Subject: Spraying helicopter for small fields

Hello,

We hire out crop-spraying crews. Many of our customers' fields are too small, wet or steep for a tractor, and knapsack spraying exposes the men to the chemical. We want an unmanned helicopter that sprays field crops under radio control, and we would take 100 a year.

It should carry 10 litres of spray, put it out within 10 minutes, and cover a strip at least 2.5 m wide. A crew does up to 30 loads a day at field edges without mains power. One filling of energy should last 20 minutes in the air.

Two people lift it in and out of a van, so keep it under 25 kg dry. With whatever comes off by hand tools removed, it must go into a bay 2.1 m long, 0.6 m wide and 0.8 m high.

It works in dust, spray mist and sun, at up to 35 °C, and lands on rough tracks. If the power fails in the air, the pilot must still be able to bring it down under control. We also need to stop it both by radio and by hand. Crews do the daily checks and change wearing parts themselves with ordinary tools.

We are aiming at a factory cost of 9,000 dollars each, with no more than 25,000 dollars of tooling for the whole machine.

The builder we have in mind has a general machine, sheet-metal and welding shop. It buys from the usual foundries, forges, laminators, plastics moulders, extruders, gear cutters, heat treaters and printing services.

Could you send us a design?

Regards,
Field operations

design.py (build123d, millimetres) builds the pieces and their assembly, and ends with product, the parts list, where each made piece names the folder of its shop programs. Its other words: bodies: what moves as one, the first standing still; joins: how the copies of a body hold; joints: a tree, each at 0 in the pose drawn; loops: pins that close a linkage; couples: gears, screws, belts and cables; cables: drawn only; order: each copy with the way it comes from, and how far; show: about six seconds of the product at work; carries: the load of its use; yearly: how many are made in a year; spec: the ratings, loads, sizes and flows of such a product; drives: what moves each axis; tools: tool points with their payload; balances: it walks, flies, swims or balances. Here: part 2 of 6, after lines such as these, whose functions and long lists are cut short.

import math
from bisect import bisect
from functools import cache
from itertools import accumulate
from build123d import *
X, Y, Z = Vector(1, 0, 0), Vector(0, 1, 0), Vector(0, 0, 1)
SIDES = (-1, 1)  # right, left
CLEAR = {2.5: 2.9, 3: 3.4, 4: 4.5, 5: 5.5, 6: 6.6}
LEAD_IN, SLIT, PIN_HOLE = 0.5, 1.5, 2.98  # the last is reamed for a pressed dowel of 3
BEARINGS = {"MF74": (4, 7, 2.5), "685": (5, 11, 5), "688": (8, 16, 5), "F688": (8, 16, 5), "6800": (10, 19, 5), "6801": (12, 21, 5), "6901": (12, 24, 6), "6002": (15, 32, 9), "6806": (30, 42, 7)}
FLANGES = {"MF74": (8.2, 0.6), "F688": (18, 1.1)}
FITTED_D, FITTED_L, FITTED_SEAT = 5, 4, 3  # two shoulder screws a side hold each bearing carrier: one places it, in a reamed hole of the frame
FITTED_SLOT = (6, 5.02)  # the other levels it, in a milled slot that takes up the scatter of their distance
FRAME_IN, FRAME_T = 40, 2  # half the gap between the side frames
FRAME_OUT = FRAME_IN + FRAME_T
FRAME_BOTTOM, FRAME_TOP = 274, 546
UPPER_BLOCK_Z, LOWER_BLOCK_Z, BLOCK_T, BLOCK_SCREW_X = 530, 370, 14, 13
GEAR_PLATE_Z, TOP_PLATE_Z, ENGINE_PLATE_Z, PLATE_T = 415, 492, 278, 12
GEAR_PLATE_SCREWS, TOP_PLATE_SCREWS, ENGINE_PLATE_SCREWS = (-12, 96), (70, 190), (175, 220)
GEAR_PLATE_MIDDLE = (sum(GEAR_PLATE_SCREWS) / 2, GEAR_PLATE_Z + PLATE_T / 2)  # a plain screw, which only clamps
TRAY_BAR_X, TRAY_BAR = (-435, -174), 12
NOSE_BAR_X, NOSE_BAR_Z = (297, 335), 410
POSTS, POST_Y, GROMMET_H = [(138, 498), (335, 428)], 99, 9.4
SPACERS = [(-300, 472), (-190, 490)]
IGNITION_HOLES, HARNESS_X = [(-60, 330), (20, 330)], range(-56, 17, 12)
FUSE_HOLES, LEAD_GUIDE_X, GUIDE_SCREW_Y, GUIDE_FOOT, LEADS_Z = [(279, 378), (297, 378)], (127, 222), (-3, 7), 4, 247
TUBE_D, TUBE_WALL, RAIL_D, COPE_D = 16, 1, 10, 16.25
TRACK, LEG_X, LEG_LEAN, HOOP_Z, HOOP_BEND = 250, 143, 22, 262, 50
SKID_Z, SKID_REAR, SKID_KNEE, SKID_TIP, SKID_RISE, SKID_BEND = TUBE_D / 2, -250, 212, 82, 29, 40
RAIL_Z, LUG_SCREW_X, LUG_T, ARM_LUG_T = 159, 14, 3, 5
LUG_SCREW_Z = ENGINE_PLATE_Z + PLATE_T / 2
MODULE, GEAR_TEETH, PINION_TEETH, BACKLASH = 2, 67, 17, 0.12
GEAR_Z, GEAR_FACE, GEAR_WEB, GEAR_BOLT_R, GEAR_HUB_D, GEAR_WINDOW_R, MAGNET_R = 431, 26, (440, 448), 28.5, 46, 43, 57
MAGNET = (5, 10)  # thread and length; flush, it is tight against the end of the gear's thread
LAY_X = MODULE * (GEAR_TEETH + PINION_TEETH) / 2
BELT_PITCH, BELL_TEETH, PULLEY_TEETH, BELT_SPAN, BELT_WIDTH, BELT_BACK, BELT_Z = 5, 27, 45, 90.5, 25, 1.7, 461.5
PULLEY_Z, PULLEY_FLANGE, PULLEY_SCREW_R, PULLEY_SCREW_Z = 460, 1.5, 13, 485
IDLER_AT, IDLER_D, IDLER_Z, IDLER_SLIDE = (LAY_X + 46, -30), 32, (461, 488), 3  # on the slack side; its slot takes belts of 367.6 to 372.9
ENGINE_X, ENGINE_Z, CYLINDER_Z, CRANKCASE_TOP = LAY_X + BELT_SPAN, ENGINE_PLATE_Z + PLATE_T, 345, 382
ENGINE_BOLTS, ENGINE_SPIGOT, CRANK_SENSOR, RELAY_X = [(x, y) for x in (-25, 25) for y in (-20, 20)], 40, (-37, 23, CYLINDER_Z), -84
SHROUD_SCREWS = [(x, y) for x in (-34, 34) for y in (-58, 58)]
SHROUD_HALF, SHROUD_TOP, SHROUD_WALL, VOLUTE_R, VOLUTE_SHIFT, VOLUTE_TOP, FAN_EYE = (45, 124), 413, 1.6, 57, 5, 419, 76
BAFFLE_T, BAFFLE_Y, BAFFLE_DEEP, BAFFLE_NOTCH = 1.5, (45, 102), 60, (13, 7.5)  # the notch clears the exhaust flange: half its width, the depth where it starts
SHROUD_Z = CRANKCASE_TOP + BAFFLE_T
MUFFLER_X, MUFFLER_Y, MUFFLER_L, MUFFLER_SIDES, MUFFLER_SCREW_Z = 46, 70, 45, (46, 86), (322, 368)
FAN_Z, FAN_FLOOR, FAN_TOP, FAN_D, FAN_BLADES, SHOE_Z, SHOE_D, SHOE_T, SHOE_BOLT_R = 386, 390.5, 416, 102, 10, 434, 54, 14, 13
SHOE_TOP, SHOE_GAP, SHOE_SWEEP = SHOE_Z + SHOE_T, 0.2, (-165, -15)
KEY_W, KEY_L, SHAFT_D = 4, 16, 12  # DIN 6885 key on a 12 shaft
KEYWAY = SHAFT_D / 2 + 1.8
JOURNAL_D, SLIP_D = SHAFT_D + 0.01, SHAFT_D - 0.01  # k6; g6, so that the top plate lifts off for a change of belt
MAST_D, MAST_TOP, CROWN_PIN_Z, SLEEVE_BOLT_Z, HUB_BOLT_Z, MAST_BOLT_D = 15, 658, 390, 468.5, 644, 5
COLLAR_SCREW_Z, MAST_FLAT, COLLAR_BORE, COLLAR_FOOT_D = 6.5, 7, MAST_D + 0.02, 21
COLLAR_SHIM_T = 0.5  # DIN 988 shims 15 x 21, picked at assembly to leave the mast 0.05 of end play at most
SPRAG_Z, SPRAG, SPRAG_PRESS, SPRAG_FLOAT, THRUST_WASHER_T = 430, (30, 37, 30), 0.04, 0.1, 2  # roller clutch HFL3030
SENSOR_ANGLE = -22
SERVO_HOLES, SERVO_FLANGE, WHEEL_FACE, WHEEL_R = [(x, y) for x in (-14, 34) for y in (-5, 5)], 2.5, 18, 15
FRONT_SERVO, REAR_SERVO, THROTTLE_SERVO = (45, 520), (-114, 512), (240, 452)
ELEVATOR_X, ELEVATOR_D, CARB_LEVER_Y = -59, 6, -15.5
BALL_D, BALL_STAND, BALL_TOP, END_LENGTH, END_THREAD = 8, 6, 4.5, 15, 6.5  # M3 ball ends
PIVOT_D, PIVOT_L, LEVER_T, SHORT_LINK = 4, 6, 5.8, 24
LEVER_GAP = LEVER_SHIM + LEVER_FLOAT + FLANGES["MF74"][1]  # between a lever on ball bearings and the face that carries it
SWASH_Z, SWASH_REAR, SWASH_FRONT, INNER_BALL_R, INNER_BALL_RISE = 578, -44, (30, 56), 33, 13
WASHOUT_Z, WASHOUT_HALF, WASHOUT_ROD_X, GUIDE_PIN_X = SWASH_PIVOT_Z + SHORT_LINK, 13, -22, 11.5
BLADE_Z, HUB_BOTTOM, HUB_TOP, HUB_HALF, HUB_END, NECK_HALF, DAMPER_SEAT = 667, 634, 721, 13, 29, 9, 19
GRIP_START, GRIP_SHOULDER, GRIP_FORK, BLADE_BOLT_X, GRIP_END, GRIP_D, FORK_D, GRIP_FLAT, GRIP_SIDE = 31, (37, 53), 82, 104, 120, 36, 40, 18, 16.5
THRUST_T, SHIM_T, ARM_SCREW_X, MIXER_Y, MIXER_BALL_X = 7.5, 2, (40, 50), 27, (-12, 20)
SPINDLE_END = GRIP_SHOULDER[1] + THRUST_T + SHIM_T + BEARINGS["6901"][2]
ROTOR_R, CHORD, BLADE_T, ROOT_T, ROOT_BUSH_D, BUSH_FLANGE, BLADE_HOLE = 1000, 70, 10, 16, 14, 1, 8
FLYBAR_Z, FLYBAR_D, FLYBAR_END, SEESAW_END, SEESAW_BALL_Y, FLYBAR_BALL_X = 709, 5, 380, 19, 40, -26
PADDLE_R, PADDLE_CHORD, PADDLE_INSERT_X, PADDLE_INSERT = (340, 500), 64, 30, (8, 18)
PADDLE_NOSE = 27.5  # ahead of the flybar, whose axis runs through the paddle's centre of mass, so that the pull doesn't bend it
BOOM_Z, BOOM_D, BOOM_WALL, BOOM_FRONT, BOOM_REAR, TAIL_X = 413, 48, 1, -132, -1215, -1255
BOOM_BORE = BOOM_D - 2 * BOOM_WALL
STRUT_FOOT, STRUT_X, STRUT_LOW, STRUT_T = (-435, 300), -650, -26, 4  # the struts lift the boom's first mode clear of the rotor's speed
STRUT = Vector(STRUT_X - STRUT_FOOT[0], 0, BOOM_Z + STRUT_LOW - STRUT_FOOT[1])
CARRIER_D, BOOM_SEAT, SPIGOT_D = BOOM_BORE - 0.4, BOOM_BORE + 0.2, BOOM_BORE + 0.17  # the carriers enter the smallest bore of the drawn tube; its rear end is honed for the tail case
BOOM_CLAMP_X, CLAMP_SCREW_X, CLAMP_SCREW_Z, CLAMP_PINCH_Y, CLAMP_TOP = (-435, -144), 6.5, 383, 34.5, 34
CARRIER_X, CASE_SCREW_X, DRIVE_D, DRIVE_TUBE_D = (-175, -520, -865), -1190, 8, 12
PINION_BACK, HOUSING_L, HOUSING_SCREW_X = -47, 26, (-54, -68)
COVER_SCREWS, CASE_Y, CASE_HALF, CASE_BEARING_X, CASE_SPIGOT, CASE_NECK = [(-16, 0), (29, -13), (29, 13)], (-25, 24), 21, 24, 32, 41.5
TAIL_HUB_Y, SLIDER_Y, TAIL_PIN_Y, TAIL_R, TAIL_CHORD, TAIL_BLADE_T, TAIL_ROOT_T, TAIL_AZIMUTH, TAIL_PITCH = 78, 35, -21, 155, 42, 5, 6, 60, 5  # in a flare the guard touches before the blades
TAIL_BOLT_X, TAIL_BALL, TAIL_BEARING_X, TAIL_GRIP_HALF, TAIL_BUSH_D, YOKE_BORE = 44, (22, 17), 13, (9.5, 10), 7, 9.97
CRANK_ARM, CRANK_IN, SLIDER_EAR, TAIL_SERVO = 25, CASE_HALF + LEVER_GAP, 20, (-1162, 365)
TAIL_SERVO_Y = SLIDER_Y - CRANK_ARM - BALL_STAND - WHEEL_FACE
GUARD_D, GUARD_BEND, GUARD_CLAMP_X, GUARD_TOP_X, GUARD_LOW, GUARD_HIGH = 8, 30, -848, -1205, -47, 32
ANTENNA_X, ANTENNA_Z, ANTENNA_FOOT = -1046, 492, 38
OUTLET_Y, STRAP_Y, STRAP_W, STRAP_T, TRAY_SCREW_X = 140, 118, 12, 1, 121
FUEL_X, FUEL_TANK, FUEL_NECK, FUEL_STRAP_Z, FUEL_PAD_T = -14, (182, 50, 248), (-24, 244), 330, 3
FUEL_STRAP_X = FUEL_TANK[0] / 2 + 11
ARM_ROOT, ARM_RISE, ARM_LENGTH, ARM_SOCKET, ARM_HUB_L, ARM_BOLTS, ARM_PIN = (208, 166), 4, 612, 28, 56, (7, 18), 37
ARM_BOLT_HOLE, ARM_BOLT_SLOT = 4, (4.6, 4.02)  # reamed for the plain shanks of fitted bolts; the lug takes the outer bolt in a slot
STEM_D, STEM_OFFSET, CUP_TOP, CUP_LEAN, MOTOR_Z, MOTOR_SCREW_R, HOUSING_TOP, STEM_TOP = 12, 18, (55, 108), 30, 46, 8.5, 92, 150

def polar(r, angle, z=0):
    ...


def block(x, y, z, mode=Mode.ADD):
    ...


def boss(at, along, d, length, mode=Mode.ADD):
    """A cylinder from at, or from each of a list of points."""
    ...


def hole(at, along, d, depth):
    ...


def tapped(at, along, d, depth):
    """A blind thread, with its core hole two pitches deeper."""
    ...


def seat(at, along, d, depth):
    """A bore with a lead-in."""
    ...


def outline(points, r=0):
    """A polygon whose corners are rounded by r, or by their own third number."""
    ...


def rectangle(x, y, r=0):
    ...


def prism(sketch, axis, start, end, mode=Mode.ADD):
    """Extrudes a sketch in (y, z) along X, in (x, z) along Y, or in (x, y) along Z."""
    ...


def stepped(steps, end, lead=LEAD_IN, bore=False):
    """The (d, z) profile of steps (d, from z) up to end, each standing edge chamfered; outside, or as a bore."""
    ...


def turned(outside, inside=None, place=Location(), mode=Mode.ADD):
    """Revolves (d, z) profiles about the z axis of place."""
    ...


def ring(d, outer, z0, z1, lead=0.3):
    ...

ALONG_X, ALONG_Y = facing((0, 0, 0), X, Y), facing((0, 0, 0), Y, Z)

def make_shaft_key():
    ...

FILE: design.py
@cache
def make_atomiser_motor(rotor):
    with BuildPart() as part:
        if rotor:
            turned([(2.6, -28), (3.17, -27.5), (3.17, 4.05), (18, 4.05), (18, 28.05), (3.17, 28.05), (3.17, 35)])
        else:
            turned([(10, -2.5), (10, 0), (27.7, 0), (27.7, 37), (26, 38), (10, 38), (10, 40.5)], [(3.22, -2.5), (3.22, 4), (19, 4), (19, 28.1), (3.22, 28.1), (3.22, 40.5)])
            for s in SIDES:
                hole((0, s * MOTOR_SCREW_R, 0), Z, 2.5, 3.5)
                block((s * 10.5, s * 11), (-1.5, 1.5), (38, 43))  # solder tab
    return part.part


# ---------------------------------------------------------------- frame

TRAY_BARS = [*[(x, FRAME_BOTTOM + TRAY_BAR / 2) for x in TRAY_BAR_X], *[(x, NOSE_BAR_Z) for x in NOSE_BAR_X]]
FITTED_SCREWS = [*[(s * BLOCK_SCREW_X, z + BLOCK_T / 2) for z in (LOWER_BLOCK_Z, UPPER_BLOCK_Z) for s in SIDES],
                 *[(x, GEAR_PLATE_Z + PLATE_T / 2) for x in GEAR_PLATE_SCREWS], *[(x, TOP_PLATE_Z + PLATE_T / 2) for x in TOP_PLATE_SCREWS],
                 *[(x, LUG_SCREW_Z) for x in ENGINE_PLATE_SCREWS], *[(x, BOOM_Z) for x in HOUSING_SCREW_X]]
FITTED_HOLES, FITTED_SLOTS = FITTED_SCREWS[::2], FITTED_SCREWS[1::2]
FRAME_SCREWS = [*TRAY_BARS, *[(x + s * CLAMP_SCREW_X, CLAMP_SCREW_Z) for x in BOOM_CLAMP_X for s in SIDES], *SPACERS, GEAR_PLATE_MIDDLE]
LUG_SCREWS = [(e * LEG_X + s * LUG_SCREW_X, LUG_SCREW_Z) for e in SIDES for s in SIDES]
FUEL_SCREWS = [(FUEL_X + s * FUEL_STRAP_X, FUEL_STRAP_Z) for s in SIDES]
FRAME_SERVOS = [(*FRONT_SERVO, 1), (*REAR_SERVO, -1), (*THROTTLE_SERVO, 1)]  # x, z, the way the case points


@cache
def make_side_frame():
    """It lies flat, its y pointing up the aircraft."""
    with BuildPart() as part:
        prism(outline([(-447, 456), (-74, FRAME_TOP, 40), (95, FRAME_TOP, 40), (215, 514, 60), (347, 446, 12), (347, 410, 12), (232, FRAME_BOTTOM, 10), (-181, FRAME_BOTTOM),
                       (-181, 292), (-157, 292), (-157, 396), (-128, 396), (-128, 449), (-423, 449), (-423, FRAME_BOTTOM), (-447, FRAME_BOTTOM)], 3.5), Z, 0, FRAME_T)
        windows = [rectangle((ENGINE_X - 50, ENGINE_X + 50), (303, 422), 4), rectangle((-61, 61), (GEAR_Z - 2, GEAR_Z + GEAR_FACE + 4), 5),
                   rectangle((-95, 70), (290, 314), 10), rectangle((-95, 70), (346, 362), 7), rectangle((-66, -22), (476, 496), 8), rectangle((104, 205), (434, IDLER_Z[1] + 2), 8),
                   *[rectangle(sorted((x - way * 10.25, x + way * 30.25)), (z - 10.25, z + 10.25), 2.2) for x, z, way in FRAME_SERVOS],
                   # for lightness, behind the tanks and the canopy
                   rectangle((28, 110), (374, 409), 8), rectangle((-104, -28), (374, 400), 8), rectangle((-8, 54), (473, 498), 8), rectangle((237, 268), (358, 428), 8),
                   outline([(98, 509), (172, 509), (98, 533)], 4), outline([(217, 473), (274, 473), (217, 502)], 4), outline([(288, 421), (324, 421), (324, 444), (288, 463)], 5)]
        prism(Sketch([window.face() for window in windows]), Z, 0, FRAME_T, Mode.SUBTRACT)
        hole([(x, z, 0) for x, z in FITTED_HOLES], Z, FITTED_D, FRAME_T)
        with BuildSketch(), Locations(FITTED_SLOTS):
            SlotOverall(*FITTED_SLOT)
        extrude(amount=FRAME_T, mode=Mode.SUBTRACT)
        hole([(x, z, 0) for x, z in FRAME_SCREWS + LUG_SCREWS + FUEL_SCREWS + POSTS + IGNITION_HOLES + FUSE_HOLES + [STRUT_FOOT]], Z, CLEAR[4], FRAME_T)
        hole([(x + way * dx, z + dz, 0) for x, z, way in FRAME_SERVOS for dx, dz in SERVO_HOLES], Z, CLEAR[3], FRAME_T)
        hole((ELEVATOR_X, REAR_SERVO[1], 0), Z, 8, FRAME_T)
        hole((THROTTLE_SERVO[0] + WHEEL_R, CYLINDER_Z, 0), Z, 9, FRAME_T)  # lets a driver reach the throttle's ball
    return part.part


def side_threads(xs, z, fitted=False):
    for x in xs:
        for s in SIDES:
            tapped((x, s * FRAME_IN, z), Y * -s, 4, 11)
            if fitted:
                hole((x, s * FRAME_IN, z), Y * -s, FITTED_D, FITTED_SEAT)


def scallops(spans, y):
    """Lightens a plate's two edges between its screws."""
    for span in spans:
        for s in SIDES:
            prism(rectangle(span, sorted((s * y, s * (FRAME_IN + 10))), 6), Z, 0, PLATE_T, Mode.SUBTRACT)


def seat_d(name):
    """M7; or with play for retaining compound, where the ring is pulled both ways."""
    return round(BEARINGS[name][1] + (0.03 if name in ("6800", "6806") else -0.01), 2)


def bearing_seat(x, name, z, along, through):
    """A seat that opens at z, with a shoulder for the outer ring only."""
    _, outside, width = BEARINGS[name]
    hole((x, 0, z), along, outside - 4, through)
    seat((x, 0, z), along, seat_d(name), width)


@cache
def make_mast_block():
    with BuildPart() as part:
        prism(rectangle((-20, 20), (-FRAME_IN, FRAME_IN), 2), Z, 0, BLOCK_T)
        for s in SIDES:
            prism(rectangle((-7.5, 7.5), sorted((s * 21, s * 35)), 4.5), Z, 0, BLOCK_T, Mode.SUBTRACT)
        bearing_seat(0, "6002", BLOCK_T, -Z, BLOCK_T)
        side_threads((-BLOCK_SCREW_X, BLOCK_SCREW_X), BLOCK_T / 2, fitted=True)
    return part.part


@cache
def make_gear_plate():
    with BuildPart() as part:
        prism(rectangle((-20, 104), (-FRAME_IN, FRAME_IN), 2), Z, 0, PLATE_T)
        prism(rectangle((22, 66), (-13, 22), 6), Z, 0, PLATE_T, Mode.SUBTRACT)
        bearing_seat(0, "6002", PLATE_T, -Z, PLATE_T)
        bearing_seat(LAY_X, "6901", PLATE_T, -Z, PLATE_T)
        hole(polar(MAGNET_R, SENSOR_ANGLE), Z, 6, PLATE_T)
        scallops([(-4, 34), (50, 88)], 29)
        side_threads(GEAR_PLATE_SCREWS, PLATE_T / 2, fitted=True)
        side_threads([GEAR_PLATE_MIDDLE[0]], PLATE_T / 2)
    return part.part


@cache
def make_top_plate():
    with BuildPart() as part:
        prism(rectangle((62, 198), (-FRAME_IN, FRAME_IN), 2), Z, 0, PLATE_T)
        prism(rectangle((103, 156), (-15, 15), 6), Z, 0, PLATE_T, Mode.SUBTRACT)
        scallops([(78, 118), (146, 182)], 22)
        with BuildSketch(), Locations(IDLER_AT):
            SlotCenterToCenter(2 * IDLER_SLIDE, CLEAR[6], rotation=90)
        extrude(amount=PLATE_T, mode=Mode.SUBTRACT)
        for x in (LAY_X, ENGINE_X):
            bearing_seat(x, "6901", 0, Z, PLATE_T)
        side_threads(TOP_PLATE_SCREWS, PLATE_T / 2, fitted=True)
        side_threads([POSTS[0][0]], PLATE_T / 2)
    return part.part


@cache
def make_engine_plate():
    with BuildPart() as part:
        prism(rectangle((121, 228), (-FRAME_IN, FRAME_IN), 2), Z, 0, PLATE_T)
        seat((ENGINE_X, 0, PLATE_T), -Z, ENGINE_SPIGOT, PLATE_T)
        hole([(x, y, 0) for x in LEAD_GUIDE_X for y in GUIDE_SCREW_Y], Z, 4, PLATE_T)
        for x, y in ENGINE_BOLTS:
            hole((ENGINE_X + x, y, 0), Z, CLEAR[6], PLATE_T)
        side_threads((LEG_X - LUG_SCREW_X, LEG_X + LUG_SCREW_X), PLATE_T / 2)
        side_threads(ENGINE_PLATE_SCREWS, PLATE_T / 2, fitted=True)
    return part.part


@cache
def make_lead_guide():
    """It hangs under the engine plate, and carries the supply leads clear of the plate and the front hoop."""
    z = LEADS_Z - ENGINE_PLATE_Z
    with BuildPart() as part:
        prism(outline([(-8, 0, 0), (38, 0, 0), (38, z - 8, 5), (12, z - 8, 5), (12, -GUIDE_FOOT, 1), (-8, -GUIDE_FOOT, 1)]), X, -4, 4)
        prism(rectangle((15, 35), (z - 4, z + 4), 3.5), X, -4, 4, Mode.SUBTRACT)
        prism(rectangle((16, 34), (z + 8, -GUIDE_FOOT), 3.5), X, -4, 4, Mode.SUBTRACT)
        hole([(0, y, 0) for y in GUIDE_SCREW_Y], -Z, CLEAR[4], GUIDE_FOOT)
    return part.part


@cache
def make_frame_spacer():
    with BuildPart() as part:
        turned(stepped([(10, -FRAME_IN)], FRAME_IN))
        for s in SIDES:
            tapped((0, 0, s * FRAME_IN), Z * -s, 4, 11)
    return part.part


@cache
def make_tray_bar():
    with BuildPart() as part:
        Box(TRAY_BAR, 2 * FRAME_IN, TRAY_BAR)
        side_threads((0,), 0)
        for s in SIDES:
            hole((0, s * 18, -TRAY_BAR / 2), Z, 4, TRAY_BAR)
    return part.part


@cache
def make_canopy_post():
    length = POST_Y - FRAME_OUT
    with BuildPart() as part:
        turned([(3.1, -11), (4, -10.5), (4, -1.6), (3, -1.6), (3, 0), (10, 0), (10, length - 0.5), (9, length)])
        tapped((0, 0, length), -Z, 4, 9)
        hole((-5, 0, length - 18), X, 3, 10)  # for a tommy bar
    return part.part


@cache
def make_nut_plate():
    with BuildPart() as part:
        prism(rectangle((-19, 39), (-13.5, 13.5), 3), Z, -3, 0)
        prism(rectangle((-10.25, 30.25), (-10.25, 10.25), 1.5), Z, -3, 0, Mode.SUBTRACT)
        for x, y in SERVO_HOLES:
            hole((x, y, 0), -Z, 3, 3)
    return part.part


# ---------------------------------------------------------------- landing gear

def leg_y(z):
    return TRACK - (z - SKID_Z) * math.tan(math.radians(LEG_LEAN))


def bent_tube(points, radius, d, wall):
    with BuildLine() as path:
        FilletPolyline(*points, radius=radius)
    with BuildSketch(Plane(points[0], z_dir=Vector(points[1]) - Vector(points[0]))) as section:
        Circle(d / 2)
        Circle(d / 2 - wall, mode=Mode.SUBTRACT)
    sweep(section.sketch, path.line)


HOOP = [(0, s * leg_y(z), z) for s, z in ((-1, SKID_Z + 4), (-1, HOOP_Z), (1, HOOP_Z), (1, SKID_Z + 4))]
RAIL_UP = Z.rotate(Axis.X, LEG_LEAN)
SKID = [(SKID_REAR, 0, 0), (SKID_KNEE, 0, 0), (SKID_KNEE + SKID_TIP * math.cos(math.radians(SKID_RISE)), 0, SKID_TIP * math.sin(math.radians(SKID_RISE)))]


@cache
def make_hoop():
    with BuildPart() as part:
        bent_tube(HOOP, HOOP_BEND, TUBE_D, TUBE_WALL)
        for s in SIDES:
            hole((-TUBE_D, s * TRACK, SKID_Z), X, COPE_D, 2 * TUBE_D)
    return part.part


@cache
def make_skid():
    with BuildPart() as part:
        bent_tube(SKID, SKID_BEND, TUBE_D, TUBE_WALL)
    return part.part


@cache
def make_rail():
    with BuildPart() as part:
        boss((5 - LEG_X, 0, 0), X, RAIL_D, 2 * (LEG_X - 5))
        for s in SIDES:
            hole((s * LEG_X, 0, -RAIL_D), Z, COPE_D, 2 * RAIL_D)
            hole(X * s * TRAY_SCREW_X - RAIL_UP * RAIL_D, RAIL_UP, 4, 2 * RAIL_D)
    return part.part


@cache
def make_frame_lug():
    top = LUG_SCREW_Z - HOOP_Z
    with BuildPart() as part:
        prism(outline([(-12, 0, 1), (12, 0, 1), (21, top - 6), (21, top + 7), (-21, top + 7), (-21, top - 6)], 5), Z, 0, LUG_T)
        hole((0, 0, 0), Z, TUBE_D + 0.1, LUG_T)
        for s in SIDES:
            hole((s * LUG_SCREW_X, top, 0), Z, CLEAR[4], LUG_T)
    return part.part


@cache
def make_arm_lug():
    """x runs out along the spray arm; the slanted edge lies on the leg."""
    slope = math.tan(math.radians(LEG_LEAN - ARM_RISE))
    foot = (TUBE_D / 2 - (ARM_ROOT[0] - leg_y(ARM_ROOT[1])) * math.cos(math.radians(LEG_LEAN))) / math.cos(math.radians(LEG_LEAN - ARM_RISE))
    with BuildPart() as part:
        prism(outline([(foot + 13 * slope, -13, 0), (23.5, -10), (23.5, 10), (foot - 16 * slope, 16, 0)], 2), Z, -ARM_LUG_T / 2, ARM_LUG_T / 2)
        hole((ARM_BOLTS[0], 0, -ARM_LUG_T), Z, ARM_BOLT_HOLE, 2 * ARM_LUG_T)
        with BuildSketch(), Locations((ARM_BOLTS[1], 0)):
            SlotOverall(*ARM_BOLT_SLOT)
        extrude(amount=ARM_LUG_T, both=True, mode=Mode.SUBTRACT)
    return part.part


@cache
def make_tube_plug():
    with BuildPart() as part:
        rib = TUBE_D - 2 * TUBE_WALL + 0.4
        turned([(13, -10), (rib, -9), (rib, 0), (TUBE_D, 0), (TUBE_D - 3, 2)])
    return part.part


# ---------------------------------------------------------------- drive

def spur_teeth(teeth, z0, z1):
    """Cuts involute teeth into a blank; one tooth lies on +x."""
    pitch = MODULE * teeth / 2
    base, root, tip = pitch * math.cos(math.radians(20)), pitch - 1.25 * MODULE, pitch + MODULE + 0.3
    involute = lambda r: math.sqrt((r / base) ** 2 - 1) - math.acos(base / r) if r > base else 0
    half = lambda r: math.degrees((math.pi / 2 + BACKLASH / MODULE) / teeth - involute(pitch) + involute(r))
    low = max(root, base)
    with BuildSketch() as gap:
        with BuildLine():
            for s in SIDES:
                ThreePointArc(*[polar(r, s * half(r)) for r in (low, (low + tip) / 2, tip)])
            Polyline(*[polar(r, s * half(r)) for r, s in dict.fromkeys(((low, -1), (root, -1), (root, 1), (low, 1)))])
            Line(polar(tip, -half(tip)), polar(tip, half(tip)))
        make_face()
    prism(Sketch([gap.face().rotate(Axis.Z, 360 * (k + 0.5) / teeth) for k in range(teeth)]), Z, z0, z1, Mode.SUBTRACT)


@cache
def make_fan():
    """Radial blades 2.5 thick; about 0.08 m3/s at 9200 rpm."""
    half = 180 / FAN_BLADES
    apex = X * (1.25 / math.sin(math.radians(half)))
    with BuildPart() as part:
        turned([(FAN_D, FAN_Z + 2), (FAN_D, FAN_TOP), (34, FAN_TOP), (34, SHOE_Z), (19.92, SHOE_Z), (19.92, SHOE_Z + 1.6), (19.2, SHOE_Z + 2)])
        boss((0, 0, FAN_Z), Z, 34, 2)
        between = outline([(apex.X, 0, 6.2), *[tuple(apex + polar(0.6 * FAN_D, s * half))[:2] for s in SIDES]])
        prism(Sketch([between.face().rotate(Axis.Z, 360 * k / FAN_BLADES) for k in range(FAN_BLADES)]), Z, FAN_FLOOR, FAN_TOP, Mode.SUBTRACT)
        seat((0, 0, FAN_Z), Z, SHAFT_D, 24)
        hole((0, 0, FAN_Z + 24), Z, 16.5, 40)
        block((0, KEYWAY), (-KEY_W / 2, KEY_W / 2), (FAN_Z, SHOE_Z + 3), Mode.SUBTRACT)
        for s in SIDES:
            tapped((0, s * SHOE_BOLT_R, SHOE_Z), -Z, 4, 12.5)
    return part.part


def volutes(r):
    """Two scrolls, each widening the way the fan turns, toward one cylinder."""
    with BuildSketch() as face:
        for s in SIDES:
            with BuildSketch(mode=Mode.PRIVATE) as half:
                with Locations((0, -s * VOLUTE_SHIFT)):
                    Circle(r)
                add(rectangle(sorted((0, s * 2 * r)), (-2 * r, 2 * r)), mode=Mode.INTERSECT)
            add(half.sketch)
    return face.sketch


@cache
def make_shroud():
    """Metal, since it lies on the cylinders."""
    (x, y), wall = SHROUD_HALF, SHROUD_WALL
    with BuildPart() as part:
        with BuildSketch() as drum:
            add(volutes(VOLUTE_R + wall))
            add(rectangle((-x, x), (-VOLUTE_R - 16, VOLUTE_R + 16)))
            fillet(drum.vertices(), 6)
        prism(drum.sketch, Z, SHROUD_Z, VOLUTE_TOP)
        prism(rectangle((-x, x), (-y, y), 6), Z, SHROUD_Z, SHROUD_TOP)
        with BuildSketch() as room:
            add(volutes(VOLUTE_R))
            add(rectangle((wall - x, x - wall), (3.5 - y, y - 3.5)))
            for a, b in SHROUD_SCREWS:
                add(rectangle(sorted((math.copysign(abs(a) - 6, a), math.copysign(x, a))), (b - 6, b + 6)), mode=Mode.SUBTRACT)
            fillet(room.vertices(), 5.5)
        prism(room.sketch, Z, SHROUD_Z, SHROUD_TOP - wall, Mode.SUBTRACT)
        with BuildSketch() as dome:
            add(room.sketch)
            add(rectangle((-2 * x, 2 * x), (-VOLUTE_R - 1, VOLUTE_R + 1)), mode=Mode.INTERSECT)
            add(rectangle((-28, 28), (wall - VOLUTE_R - 16, VOLUTE_R + 16 - wall), 5.5))
        prism(dome.sketch, Z, SHROUD_Z, VOLUTE_TOP - wall, Mode.SUBTRACT)
        hole([(a, s * (y + 4), SHROUD_Z) for a in range(-30, 31, 12) for s in SIDES], Z, 11, SHROUD_TOP)
        for a, b in SHROUD_SCREWS:
            hole((a, b, SHROUD_Z), Z, CLEAR[4], 3)
            hole((a, b, SHROUD_Z + 3), Z, 8, 40)
        hole((0, 0, VOLUTE_TOP), -Z, FAN_EYE, 2)
    return part.part


@cache
def make_baffle():
    """The shroud's floor, its top on z = 0. It is open over each cylinder, and its skirts before and behind the cylinder keep the air between the fins."""
    x, (inner, outer), (notch, start) = SHROUD_HALF[0], BAFFLE_Y, BAFFLE_NOTCH
    middle, root = x - BAFFLE_T / 2, x - 2 * BAFFLE_T
    with BuildPart() as part:
        with BuildSketch() as floor:
            add(volutes(VOLUTE_R + SHROUD_WALL))
            add(rectangle((-2 * x, 2 * x), (2 - inner, inner - 2)), mode=Mode.INTERSECT)
            add(rectangle((-root, root), (-outer, outer)))
        prism(floor.sketch, Z, -BAFFLE_T, 0)
        for s in SIDES:
            prism(folded([(-middle, -BAFFLE_DEEP), (-middle, -BAFFLE_T / 2), (middle, -BAFFLE_T / 2), (middle, -BAFFLE_DEEP)], BAFFLE_T, BAFFLE_T), Y, *sorted((s * inner, s * outer)))
            block((root, x), (s * (MUFFLER_Y - notch), s * (MUFFLER_Y + notch)), (-BAFFLE_DEEP, -start), Mode.SUBTRACT)
            side = [(27, s * (inner - 3)), (27, s * 66), (37, s * 66), (37, s * (outer - 4))]
            prism(outline(side + [(-a, b) for a, b in side[::-1]], 3), Z, -BAFFLE_T, 0, Mode.SUBTRACT)
        hole([(a, b, 0) for a, b in SHROUD_SCREWS], -Z, CLEAR[4], BAFFLE_T)
        hole((0, 0, 0), -Z, 64, BAFFLE_T)
    return part.part


@cache
def make_clutch_shoe():
    """Two leading shoes, each on a springy neck; they cross the gap to the liner at about 4100 rpm."""
    tip, neck = SHOE_SWEEP
    with BuildPart() as part:
        boss((0, 0, 0), Z, SHOE_D, SHOE_T)
        for turn in (0, 180):
            with BuildSketch() as slit:
                with BuildLine(mode=Mode.PRIVATE) as middle:
                    CenterArc((0, 0), 19.5, turn + tip, neck - tip)
                SlotArc(middle.edge(), 4.6)
                with Locations(polar(24.5, turn + tip)):
                    Rectangle(10, 4.6, rotation=turn + tip)
                with Locations(polar(21, turn + neck)):
                    Circle(3.8)
            extrude(amount=SHOE_T, mode=Mode.SUBTRACT)
        bearing_seat(0, "688", SHOE_T, -Z, SHOE_T)
        seat((0, 0, 0), Z, 20, 2.5)
        for s in SIDES:
            hole((0, s * SHOE_BOLT_R, 0), Z, CLEAR[4], SHOE_T)
    return part.part


@cache
def make_clutch_bell():
    with BuildPart() as part:
        turned([(61, SHOE_Z - 1), (62, SHOE_Z - 0.5), (62, SHOE_TOP + 6), (50, PULLEY_Z)], stepped([(58.1, SHOE_Z - 1), (SHOE_D, SHOE_TOP + 1), (SHAFT_D, SHOE_TOP + 6)], PULLEY_Z, bore=True))
        hole([polar(PULLEY_SCREW_R, 90 * k, PULLEY_Z) for k in range(4)], -Z, 4, 6)
    return part.part


@cache
def make_clutch_liner():
    with BuildPart() as part:
        ring(SHOE_D + 2 * SHOE_GAP, 58, 0, SHOE_T + 2)
    return part.part


@cache
def make_clutch_shaft():
    with BuildPart() as part:
        turned(stepped([(8, SHOE_TOP - 5), (10.5, SHOE_TOP), (14.5, SHOE_TOP + 3), (SHAFT_D + 0.03, SHOE_TOP + 6), (SLIP_D, PULLEY_Z - 0.5)], TOP_PLATE_Z + 6))
    return part.part


@cache
def make_layshaft():
    with BuildPart() as part:
        turned(stepped([(JOURNAL_D, GEAR_PLATE_Z + 6), (15.8, GEAR_PLATE_Z + PLATE_T), (MODULE * (PINION_TEETH + 2), GEAR_Z - 1), (18, GEAR_Z + GEAR_FACE + 1), (SLIP_D, PULLEY_Z)], TOP_PLATE_Z + 6))
        spur_teeth(PINION_TEETH, GEAR_Z - 1, GEAR_Z + GEAR_FACE + 1)
        add(Pos(SHAFT_D / 2 - 2.5, 0, BELT_Z + 13) * make_shaft_key(), mode=Mode.SUBTRACT)
    return part.part


IDLER_ENDS = (IDLER_Z[0] - FLANGES["F688"][1], IDLER_Z[1] + FLANGES["F688"][1])
IDLER_THREAD, IDLER_TAP = (TOP_PLATE_Z + PLATE_T - 2, TOP_PLATE_Z + PLATE_T + 10), 10


@cache
def make_idler():
    with BuildPart() as part:
        ring(seat_d("F688"), IDLER_D, *IDLER_Z)
    return part.part


@cache
def make_idler_stud():
    """Its nut clamps it in the top plate's slot once the belt is tight."""
    with BuildPart() as part:
        turned(stepped([(DRIVE_D - 0.01, IDLER_ENDS[0]), (10.5, IDLER_ENDS[1]), (15, IDLER_ENDS[1] + 0.7), (6, TOP_PLATE_Z)], IDLER_THREAD[1], 0.3))
        tapped((0, 0, IDLER_ENDS[0]), Z, 4, IDLER_TAP)
    return part.part


@cache
def make_main_gear():
    top = GEAR_Z + GEAR_FACE
    with BuildPart() as part:
        turned([(MODULE * (GEAR_TEETH + 2), GEAR_Z), (MODULE * (GEAR_TEETH + 2), top)],
               [(104, GEAR_Z), (104, GEAR_WEB[0]), (GEAR_HUB_D, GEAR_WEB[0]), (GEAR_HUB_D, GEAR_WEB[1] - LEAD_IN), (GEAR_HUB_D + 1, GEAR_WEB[1]), (112, GEAR_WEB[1]), (112, top)])
        hole([polar(GEAR_BOLT_R, 60 * k, GEAR_Z) for k in range(6)], Z, CLEAR[4], GEAR_FACE)
        hole([polar(GEAR_WINDOW_R, 60 * k + 30, GEAR_Z) for k in range(6)], Z, 16, GEAR_FACE)
        tapped((MAGNET_R, 0, GEAR_Z), Z, *MAGNET)
        spur_teeth(GEAR_TEETH, GEAR_Z, top)
    return part.part


@cache
def make_gear_hub():
    """Steel, since it backs the thin cup of the roller clutch."""
    low, top = SPRAG_Z + SPRAG_FLOAT, SPRAG_Z + SPRAG_FLOAT + SPRAG[2]
    with BuildPart() as part:
        turned(stepped([(GEAR_HUB_D - 0.04, low), (65, GEAR_WEB[1]), (GEAR_HUB_D, GEAR_WEB[1] + 5)], top), stepped([(SPRAG[1] - SPRAG_PRESS, low)], top, bore=True))
        for k in range(6):
            hole(polar(GEAR_BOLT_R, 60 * k, GEAR_WEB[1]), Z, 4, 5)
    return part.part


SLEEVE_FLANGE_Z, SLEEVE_TOP = SPRAG_Z + SPRAG[2] + 2 * SPRAG_FLOAT, SLEEVE_BOLT_Z + 6.5

MAST_COLLAR_L = UPPER_BLOCK_Z - SLEEVE_TOP - COLLAR_SHIM_T


@cache
def make_freewheel_sleeve():
    """The roller clutch's hardened race; a fitted bolt takes its torque into the mast, and the rotor's lift out of it."""
    with BuildPart() as part:
        turned(stepped([(SPRAG[0] - 0.01, SPRAG_Z), (40, SLEEVE_FLANGE_Z), (28, SLEEVE_FLANGE_Z + 2)], SLEEVE_TOP), stepped([(MAST_D, SPRAG_Z)], SLEEVE_TOP, bore=True))
        for s in SIDES:
            block((-10, 10), (s * HUB_HALF, s * 15), (SLEEVE_FLANGE_Z + 2, SLEEVE_TOP), Mode.SUBTRACT)
        hole((0, -HUB_HALF, SLEEVE_BOLT_Z), Y, MAST_BOLT_D, 2 * HUB_HALF)
    return part.part


@cache
def make_mast():
    """It slides through its bearings; the flat takes a screw that keeps the collar turning with it."""
    flat = UPPER_BLOCK_Z - COLLAR_SCREW_Z
    with BuildPart() as part:
        turned(stepped([(MAST_D - 0.01, LOWER_BLOCK_Z + 2)], MAST_TOP, 1))
        hole((0, -MAST_D, CROWN_PIN_Z), Y, 4, 2 * MAST_D)
        hole([(0, -MAST_D, z) for z in (SLEEVE_BOLT_Z, HUB_BOLT_Z)], Y, MAST_BOLT_D, 2 * MAST_D)
        block((-MAST_D, -MAST_FLAT), (-5, 5), (flat - 2.5, flat + 2.5), Mode.SUBTRACT)
    return part.part


@cache
def make_mast_collar():
    """Its foot stands on the cross-bolted freewheel sleeve, and passes the lift to the upper bearing's inner ring; the set screws only turn it"""
    with BuildPart() as part:
        turned(stepped([(20, 0), (27, 2), (COLLAR_FOOT_D, 11)], MAST_COLLAR_L), stepped([(COLLAR_BORE, 0)], MAST_COLLAR_L, bore=True))
        for a in (0, 90):
            hole((0, 0, COLLAR_SCREW_Z), polar(1, a), 4, 14)
    return part.part


@cache
def make_shim(d, outer, thick):
    with BuildPart() as part:
        ring(d, outer, 0, thick, 0)
    return part.part


def make_mast_shim():
    return make_shim(MAST_D + 0.2, 20, 1)


def make_shaft_shim():
    return make_shim(SHAFT_D + 0.2, 16, 1)


def make_spindle_shim():
    return make_shim(SHAFT_D + 0.2, 16, SHIM_T)


@cache
def ear_bush(d, bolt, length):
    """Pressed into a grip's ear, it reaches across the bore to the blade's root, so that the bolt clamps a solid stack and is not bent."""
    with BuildPart() as part:
        turned(stepped([(d + 0.02, -length), (d + 3, 0)], BUSH_FLANGE, 0.2), [(bolt, -length), (bolt, BUSH_FLANGE)])
    return part.part


def make_root_bush():
    return ear_bush(ROOT_BUSH_D, BLADE_HOLE, GRIP_FLAT - ROOT_T / 2)


def make_tail_root_bush():
    return ear_bush(TAIL_BUSH_D, 4, TAIL_GRIP_HALF[1] - TAIL_ROOT_T / 2)


# ---------------------------------------------------------------- controls

ELEVATOR_FACE = FRAME_IN - SERVO_FLANGE + WHEEL_FACE
ELEVATOR_FLATS = (7, 6 - ELEVATOR_FACE)


@cache
def make_elevator_shaft():
    """z runs to the left; the flats take the set screws."""
    clip = FRAME_OUT + 1.05
    with BuildPart() as part:
        turned([(5, -ELEVATOR_FACE), (ELEVATOR_D - 0.01, 0.5 - ELEVATOR_FACE), (ELEVATOR_D - 0.01, clip), (5, clip), (5, clip + 0.75), (ELEVATOR_D - 0.01, clip + 0.75), (ELEVATOR_D - 0.01, clip + 2.5), (5, clip + 3)])
        for z in ELEVATOR_FLATS:
            block((-3, -2.5), (-3, 3), (z - 3, z + 3), Mode.SUBTRACT)
    return part.part


@cache
def make_elevator_arm():
    reach = SWASH_REAR - ELEVATOR_X
    with BuildPart() as part:
        prism(outline([(-8.5, -7, 6), (reach + 5, -4.5, 4), (reach + 5, 4.5, 4), (-8.5, 7, 6)]), Z, 0, 8)
        seat((0, 0, 8), -Z, ELEVATOR_D, 8)
        hole((reach, 0, 0), Z, 3, 8)
        hole((0, 0, 4), -X, 3, 9)
    return part.part


@cache
def make_elevator_lever():
    length = ELEVATOR_FACE - FRAME_OUT - 1.1
    with BuildPart() as part:
        prism(outline([(-4.5, -WHEEL_R - 5, 4), (4.5, -WHEEL_R - 5, 4), (8.5, 0, 12), (4.5, WHEEL_R + 5, 4), (-4.5, WHEEL_R + 5, 4), (-8.5, 0, 12)]), Z, 0, length)
        seat((0, 0, length), -Z, ELEVATOR_D, length)
        for s in SIDES:
            hole((0, s * WHEEL_R, 0), Z, 3, length)
        hole((0, 0, 6), -X, 3, 9)
    return part.part


@cache
def make_rod(length):
    with BuildPart() as part:
        turned(stepped([(3, 0)], length, 0.3))
    return part.part


@cache
def make_hinged_link(span):
    """An eye on a threaded shank that takes a ball end; span is from eye to ball."""
    tip = span - END_LENGTH + END_THREAD
    with BuildPart() as part:
        turned([(8.5, -4.5), (9.5, -4), (9.5, 4), (8.5, 4.5), (3, 4.5), (3, tip - 0.4), (2.2, tip)])
        for s in SIDES:
            block((-5, 5), (s * LEVER_T / 2, s * 5), (-5, 5), Mode.SUBTRACT)
        hole((0, -5, 0), Y, PIVOT_D, 10)
    return part.part


def make_short_link():
    return make_hinged_link(SHORT_LINK)


@cache
def make_elevator_link():
    """Hinged at its foot, so that it keeps the lower swash ring from turning."""
    tip = SWASH_Z - REAR_SERVO[1] - END_LENGTH + END_THREAD
    with BuildPart() as part:
        turned([(8, -4.5), (9, -4), (9, tip - 12.5), (3, tip - 9.5), (3, tip - 0.4), (2.2, tip)])
        for s in SIDES:
            block((-5, 5), (s * LEVER_T / 2, s * 5), (-5, 14), Mode.SUBTRACT)
        hole((0, -5, 0), Y, PIVOT_D, 10)
    return part.part


@cache
def make_swash_outer():
    (x, y), rear = SWASH_FRONT, SWASH_REAR + BALL_STAND
    face = y - BALL_STAND
    half = [(rear, 4.5, 1), (-26, 6, 6), (-18, 25.5, 22), (10, 25.5, 8), (x - 4.5, face - 9, 8), (x - 4.5, face, 1), (x + 4.5, face, 1), (x + 4.5, face - 14, 10), (26, 14, 10)]
    with BuildPart() as part:
        prism(outline(half + [(a, -b, r) for a, b, r in half[::-1]]), Z, -5.5, 3.5)
        bearing_seat(0, "6806", 3.5, -Z, 9)
        tapped((rear, 0, 0), X, 3, 7)
        for s in SIDES:
            tapped((x, s * face, 0), Y * -s, 3, 7)
    return part.part


@cache
def make_swash_inner():
    """It tilts about the middle of its four balls."""
    face, top = INNER_BALL_R - BALL_STAND, INNER_BALL_RISE + 4.5
    with BuildPart() as part:
        turned([(29, -4.5), (29.97, -4), (29.97, 3.5), (33.5, 3.5), (33.5, top - 9), (2 * face + 2, top - 9), (2 * face + 2, top)], stepped([(24, -4.5), (25.96, top - 9)], top, bore=True))
        star = [tuple(Vector(a, b).rotate(Axis.Z, 90 * k))[:2] + (r,) for k in range(4) for a, b, r in ((face, -4.5, 1), (face, 4.5, 1), (12.5, 12.5, 8))]
        with BuildSketch(Plane.XY.offset(top - 9)):
            Circle(face + 5)
            add(outline(star), mode=Mode.SUBTRACT)
        extrude(amount=9, mode=Mode.SUBTRACT)
        for k in range(4):
            tapped(polar(face, 90 * k, INNER_BALL_RISE), polar(-1, 90 * k), 3, 7)
    return part.part


@cache
def make_washout_base():
    with BuildPart() as part:
        prism(rectangle((-16, 16), (-WASHOUT_HALF, WASHOUT_HALF), 7), Z, -6, 6)
        seat((0, 0, 6), -Z, MAST_D + 0.05, 12)
        hole((GUIDE_PIN_X, 0, -6), Z, 3.1, 12)
        hole((0, -WASHOUT_HALF, 0), Y, 3, 2 * WASHOUT_HALF)
    return part.part


@cache
def make_washout_arm():
    inner, link = WASHOUT_HALF + LEVER_GAP, PIVOT_L / 2
    with BuildPart() as part:
        prism(outline([(WASHOUT_ROD_X - 4.5, inner, 1), (19, inner, 4), (26, link, 1), (INNER_BALL_R + 4.5, link, 1), (INNER_BALL_R + 4.5, link + LEVER_T, 1), (29, link + LEVER_T, 4),
                       (22.5, inner + LEVER_T, 6), (WASHOUT_ROD_X - 4.5, inner + LEVER_T, 1)]), Z, -5, 5)
        hole((0, inner, 0), Y, seat_d("MF74"), LEVER_T)
        hole((WASHOUT_ROD_X, inner, 0), Y, 3, LEVER_T)
        hole((INNER_BALL_R, link, 0), Y, 3, LEVER_T)
    return part.part


# ---------------------------------------------------------------- rotor head

@cache
def make_rotor_hub():
    half = [(16, HUB_BOTTOM, 3), (16, BLADE_Z - 14, 5), (HUB_END, BLADE_Z - 14, 2), (HUB_END, BLADE_Z + 14, 2), (NECK_HALF, BLADE_Z + 14, 5), (NECK_HALF, HUB_TOP, 0)]
    with BuildPart() as part:
        prism(outline(half + [(-x, z, r) for x, z, r in half[::-1]]), Y, -HUB_HALF, HUB_HALF)
        for s in SIDES:
            block((-NECK_HALF - 6, NECK_HALF + 6), (s * 7, s * HUB_HALF), (BLADE_Z + 19, HUB_TOP), Mode.SUBTRACT)
            seat((s * HUB_END, 0, BLADE_Z), X * -s, DAMPER_SEAT, 8)
            hole((s * NECK_HALF, 0, FLYBAR_Z), X * -s, 3, NECK_HALF)
        prism(rectangle((-3.5, 3.5), (FLYBAR_Z - 5.5, FLYBAR_Z + 5.5), 3), Y, -HUB_HALF, HUB_HALF, Mode.SUBTRACT)
        hole((-HUB_END, 0, BLADE_Z), X, 13, 2 * HUB_END)
        seat((0, 0, HUB_BOTTOM), Z, MAST_D, MAST_TOP - HUB_BOTTOM)
        hole((0, -HUB_HALF, HUB_BOLT_Z), Y, MAST_BOLT_D, 2 * HUB_HALF)
        hole((GUIDE_PIN_X, 0, HUB_BOTTOM), Z, PIN_HOLE, 9)
        hole((0, 0, HUB_TOP), -Z, 3, 8)
    return part.part


@cache
def make_head_cap():
    with BuildPart() as part:
        turned([(42, 0), (42, 1.8), (34, 3.5)], [(CLEAR[3], 0), (CLEAR[3], 1.8), (6.8, 3.5)])
    return part.part


@cache
def make_spindle():
    with BuildPart() as part:
        turned(stepped([(SHAFT_D - 0.01, -SPINDLE_END)], SPINDLE_END, 0.4))
        for s in SIDES:
            tapped((0, 0, s * SPINDLE_END), Z * -s, 8, 17)
    return part.part


@cache
def make_blade_grip():
    slot, bore = ROOT_T / 2, seat_d("6901")
    with BuildPart() as part:
        turned([(GRIP_D - 5, GRIP_START), (GRIP_D, GRIP_START + 5), (GRIP_D, GRIP_FORK - 2), (FORK_D, GRIP_FORK + 8), (FORK_D, GRIP_END - 8), (FORK_D - 6, GRIP_END)],
               [(bore + 1, GRIP_START), (bore, GRIP_START + LEAD_IN), *stepped([(bore, GRIP_START), (17, GRIP_SHOULDER[0]), (bore, GRIP_SHOULDER[1]), (24.5, SPINDLE_END + 1)], GRIP_END, 0)[1:]], ALONG_X)
        block((GRIP_FORK, GRIP_END), (-GRIP_D, GRIP_D), (-slot, slot), Mode.SUBTRACT)
        for s in SIDES:
            block((BLADE_BOLT_X - 12, GRIP_END), (-GRIP_D, GRIP_D), (s * GRIP_FLAT, s * GRIP_D), Mode.SUBTRACT)
        block((GRIP_START, ARM_SCREW_X[1] + 6), (GRIP_SIDE, GRIP_D), (-GRIP_D, GRIP_D), Mode.SUBTRACT)
        hole((BLADE_BOLT_X, 0, -GRIP_D), Z, ROOT_BUSH_D, 2 * GRIP_D)
        for x in ARM_SCREW_X:
            tapped((x, GRIP_SIDE, 0), -Y, 4, 5.6)
    return part.part


@cache
def make_pitch_arm():
    end, back = ARM_SCREW_X[1] + 5.5, GRIP_SIDE + 7.5
    with BuildPart() as part:
        prism(outline([(end, GRIP_SIDE, 1), (end, back, 1.5), (7, back, 3.2), (4, MIXER_Y, 0.5), (-4.5, MIXER_Y, 1), (-4.5, GRIP_SIDE + 2, 2), (28, GRIP_SIDE + 2, 4), (33, GRIP_SIDE, 2)]), Z, -5, 5)
        hole((0, MIXER_Y, 0), -Y, 3, 10)
        for x in ARM_SCREW_X:
            hole((x, GRIP_SIDE, 0), Y, CLEAR[4], 8)
    return part.part


@cache
def make_mixer():
    low, high = MIXER_BALL_X
    with BuildPart() as part:
        prism(outline([(low - 4, -3.5, 3), (0, -6, 20), (high + 4, -3.5, 3), (high + 4, 3.5, 3), (0, 6, 20), (low - 4, 3.5, 3)]), Z, 0, LEVER_T)
        hole((0, 0, 0), Z, seat_d("MF74"), LEVER_T)
        for x in MIXER_BALL_X:
            hole((x, 0, 0), Z, 3, LEVER_T)
    return part.part


@cache
def make_seesaw():
    inner, tip = NECK_HALF + LEVER_GAP, SEESAW_BALL_Y + 4.5
    outer = inner + LEVER_T
    half = [(outer, -SEESAW_END, 3), (outer, tip, 1), (inner, tip, 1), (inner, SEESAW_END, 2.2)]
    with BuildPart() as part:
        prism(outline(half + [(-x, -y, r) for x, y, r in half]), Z, -7, 7)
        prism(rectangle((-inner, inner), (-12, 12), 2.2), Z, -7, 7, Mode.SUBTRACT)
        for s in SIDES:
            for up in SIDES:
                block((s * inner, s * outer), (s * (SEESAW_END + 2.2), s * tip), (up * 4, up * 7), Mode.SUBTRACT)
            seat((0, s * SEESAW_END, 0), Y * -s, seat_d("685"), 5)
            hole((s * inner, s * SEESAW_BALL_Y, 0), X * s, 3, LEVER_T)
        hole((0, -SEESAW_END, 0), Y, 8.5, 2 * SEESAW_END)
        hole((-outer, 0, 0), X, seat_d("MF74"), 2 * outer)
    return part.part


@cache
def make_flybar():
    with BuildPart() as part:
        turned(stepped([(FLYBAR_D, -FLYBAR_END)], FLYBAR_END))
    return part.part


@cache
def make_flybar_arm():
    """z runs out along the flybar; the small boss bears on the bearing's inner ring."""
    with BuildPart() as part:
        prism(outline([(6, -6, 5.5), (6, 6, 5.5), (-8, 6, 10), (FLYBAR_BALL_X - 4, 3.5, 3), (FLYBAR_BALL_X - 4, -3.5, 3), (-8, -6, 10)]), Z, 1, 8)
        boss((0, 0, 0), Z, 7, 1)
        seat((0, 0, 8), -Z, FLYBAR_D + 0.02, 8)
        hole((FLYBAR_BALL_X, 0, 1), Z, 3, 7)
        hole((0, 0, 4.5), -Y, 3, 6)
    return part.part


def thickness(u):
    """Half the thickness of a four-digit section at u of its chord, for a thickness of 1."""
    return 5 * (0.2969 * math.sqrt(u) - 0.126 * u - 0.3516 * u ** 2 + 0.2843 * u ** 3 - 0.1015 * u ** 4)


def arcs(points):
    for k in range(0, len(points) - 2, 2):
        ThreePointArc(*points[k:k + 3])


def aerofoil(chord, thick, edge):
    """A symmetric section in (y, z), its quarter chord on the origin and its nose toward +y; edge is the thickness of its trailing edge."""
    side = [(chord * (0.25 - u), thick * thickness(u) + edge / 2 * u) for u in [(k / 9) ** 2 for k in range(10)]]
    with BuildSketch() as section:
        with BuildLine():
            arcs([(y, -z) for y, z in side[:0:-1]] + side)
            Line(side[-1], (side[-1][0], -side[-1][1]))
        make_face()
    return section.sketch


@cache
def make_paddle():
    """x runs out along the flybar. The flybar screws into a bar that lies across it in the window, and the paddle's pull of 0.8 kN bears on that bar."""
    span, nose, (bar, long) = PADDLE_R[1] - PADDLE_R[0], PADDLE_NOSE, PADDLE_INSERT
    with BuildPart() as part:
        prism(Pos(nose - PADDLE_CHORD / 4, 0) * aerofoil(PADDLE_CHORD, 10.5, 0.9), X, 0, span)
        prism(outline([(0, nose + 1, 0), (span, nose + 1, 10), (span - 12, nose - PADDLE_CHORD - 1, 12), (12, nose - PADDLE_CHORD - 1, 12), (0, -12, 0)]), Z, -8, 8, Mode.INTERSECT)
        hole((0, 0, 0), X, FLYBAR_D + 0.3, FLYBAR_END - PADDLE_R[0] + 2)
        block((PADDLE_INSERT_X, PADDLE_INSERT_X + bar + 0.3), (-long / 2 - 0.15, long / 2 + 0.15), (-8, 8), Mode.SUBTRACT)
    return part.part


@cache
def make_paddle_insert():
    bar, long = PADDLE_INSERT
    with BuildPart() as part:
        Box(bar, long, bar)
        hole((-bar / 2, 0, 0), X, FLYBAR_D, bar)
    return part.part


@cache
def rotor_blade(chord, thick, length, root, root_t, ramp, bolt):
    """A moulded blade with its bolt on the origin. Its nose is a solid spar and the room behind it a foam core, which puts its centre of mass on the pitch axis, at a quarter of the chord."""
    nose, tail = 0.25 * chord + 0.5, -0.75 * chord - 0.5
    core = [(chord * (0.25 - u), thick * thickness(u) + 0.25 * u - 0.3) for u in (0.26, 0.38, 0.5, 0.72, 0.94)]
    with BuildPart(mode=Mode.PRIVATE) as cuff:
        prism(outline([(-root, -root, root - 0.5), (1.6 * root, -root, root), (ramp, -0.4 * root, 0), (ramp, 0, 0), (1.6 * root, root, root), (-root, root, root - 0.5)]), Z, -root_t, root_t)
        side = [(-root, root_t / 2), (1.3 * root, root_t / 2), (ramp, 0.35 * thick)]
        prism(outline(side + [(x, -z) for x, z in side[::-1]]), Y, -chord, chord, Mode.INTERSECT)
    with BuildPart() as part:
        prism(aerofoil(chord, thick, 0.5), X, root, length)
        prism(outline([(root, 1 - root, 0), (ramp, tail, 2 * root), (length - 0.25 * chord, tail, 0.1 * chord), (length - 0.1, 0, 0.3 * chord), (length - 0.1, nose, 0.15 * chord), (2 * root, nose, 0), (root, root - 1, 0)]),
              Z, -thick, thick, Mode.INTERSECT)
        add(cuff.part)
        with BuildSketch(mode=Mode.PRIVATE) as foam:
            with BuildLine():
                for s in SIDES:
                    arcs([(y, s * z) for y, z in core])
                for y, z in (core[0], core[-1]):
                    Line((y, -z), (y, z))
            make_face()
        prism(foam.sketch, X, ramp + root, length - 0.4 * chord, Mode.SUBTRACT)
        hole((0, 0, -root_t), Z, bolt, 2 * root_t)
    return part.part


MAIN_BLADE = dict(chord=CHORD, thick=BLADE_T, length=ROTOR_R - BLADE_BOLT_X, root=17, root_t=ROOT_T, ramp=120, bolt=BLADE_HOLE)  # pulls 4.7 kN at 1500 rpm
TAIL_BLADE = dict(chord=TAIL_CHORD, thick=TAIL_BLADE_T, length=TAIL_R - TAIL_BOLT_X, root=9, root_t=TAIL_ROOT_T, ramp=36, bolt=4)  # pulls 0.7 kN, 1.3 kN with its grip


# ---------------------------------------------------------------- tail

@cache
def make_boom():
    with BuildPart() as part:
        turned([(BOOM_D, BOOM_REAR), (BOOM_D, BOOM_FRONT)], [(BOOM_BORE, BOOM_REAR), (BOOM_BORE, BOOM_FRONT)], ALONG_X)
        hole((BOOM_REAR, 0, 0), X, BOOM_SEAT, CASE_SPIGOT + 2)
        hole((CASE_SCREW_X, -BOOM_D, 0), Y, 3.1, 2 * BOOM_D)
        hole([(x, 0, 0) for x in BOOM_CLAMP_X], Z, 4.2, BOOM_D)  # a screw in each clamp keeps the boom from sliding and turning
    return part.part


def clamp_ring(thick, outer, lugs, sketches=()):
    """A ring round the boom with its lugs (y0, y1, z0, z1), blended into it, thick along x."""
    with BuildSketch() as face:
        Circle(outer / 2)
        for y0, y1, z0, z1 in lugs:
            add(rectangle((y0, y1), (z0, z1), 2))
        fillet([v for v in face.vertices() if abs(math.hypot(v.X, v.Y) - outer / 2) < 1e-4 and any(abs(c - e) < 1e-4 for lug in lugs for c, e in zip((v.X, v.X, v.Y, v.Y), lug))], 4.2)
    prism(face.sketch, X, -thick / 2, thick / 2)
    seat((thick / 2, 0, 0), -X, BOOM_D + 0.05, thick)


def pinch(half, z, d, top):
    """A slit up to top, and a screw across it from the right."""
    block((-20, 20), (-SLIT / 2, SLIT / 2), (0, top), Mode.SUBTRACT)
    hole((0, -half, z), Y, CLEAR[d], half)
    hole((0, 0, z), Y, d, half)


@cache
def make_boom_clamp():
    low = CLAMP_SCREW_Z - BOOM_Z
    with BuildPart() as part:
        clamp_ring(24, 58, [(-FRAME_IN, FRAME_IN, low - 7, -14), (20, FRAME_IN, -20, 10), (-7, 7, 20, CLAMP_TOP)])
        hole((0, 0, 0), Z, 4, CLAMP_TOP)
        block((-12, 12), (0, FRAME_IN), (0, SLIT), Mode.SUBTRACT)
        hole((0, CLAMP_PINCH_Y, 10), -Z, CLEAR[4], 10)
        tapped((0, CLAMP_PINCH_Y, 0), -Z, 4, 11)
        side_threads((-CLAMP_SCREW_X, CLAMP_SCREW_X), low)
    return part.part


@cache
def make_servo_clamp():
    servo_z = TAIL_SERVO[1] - BOOM_Z
    with BuildPart() as part:
        clamp_ring(7, 55, [(-7, 7, 20, 36), (TAIL_SERVO_Y - 7, TAIL_SERVO_Y, servo_z - 9.5, -12)])
        pinch(7, 31.5, 3, 36)
        for s in SIDES:
            hole((0, TAIL_SERVO_Y, servo_z + 5 * s), -Y, 3, 7)
    return part.part


@cache
def make_strut_clamp():
    """The struts lie on the ends of its bar, which is as wide as the frame."""
    with BuildPart() as part:
        clamp_ring(14, 55, [(-7, 7, 20, 37), (-FRAME_OUT, FRAME_OUT, STRUT_LOW - 8, STRUT_LOW + 8)])
        pinch(7, 32, 3, 37)
        for s in SIDES:
            tapped((0, s * FRAME_OUT, STRUT_LOW), Y * -s, 4, 13)
    return part.part


@cache
def make_boom_strut():
    """x runs from the side frame up to the boom's clamp."""
    with BuildPart() as part:
        prism(rectangle((-7, STRUT.length + 7), (-7, 7), 6.5), Z, 0, STRUT_T)
        hole([(0, 0, 0), (STRUT.length, 0, 0)], Z, CLEAR[4], STRUT_T)
    return part.part


@cache
def make_guard_clamp():
    with BuildPart() as part:
        clamp_ring(18, 55, [(-7, 7, 20, 37), (-8, 8, GUARD_LOW - 10, -20)])
        pinch(7, 32, 3, 37)
        seat((9, 0, GUARD_LOW), -X, GUARD_D + 0.1, 18)
        hole((0, 0, GUARD_LOW), -Z, 4, 10)
    return part.part


@cache
def make_guard_top_clamp():
    """One screw draws the slit shut on both boom and guard."""
    with BuildPart() as part:
        clamp_ring(14, 55, [(-7, 7, 20, GUARD_HIGH + 13)])
        pinch(7, GUARD_HIGH + 8.5, 3, GUARD_HIGH + 13)
        hole((7, 0, GUARD_HIGH), -X, GUARD_D + 0.1, 14)
    return part.part


@cache
def make_antenna_clamp():
    with BuildPart() as part:
        clamp_ring(18, 54, [(-7, 7, 20, ANTENNA_FOOT), (-7, 7, -36, -20)])
        pinch(7, -31.5, 3, -36)
        tapped((0, 0, ANTENNA_FOOT), -Z, 6, 9)
    return part.part
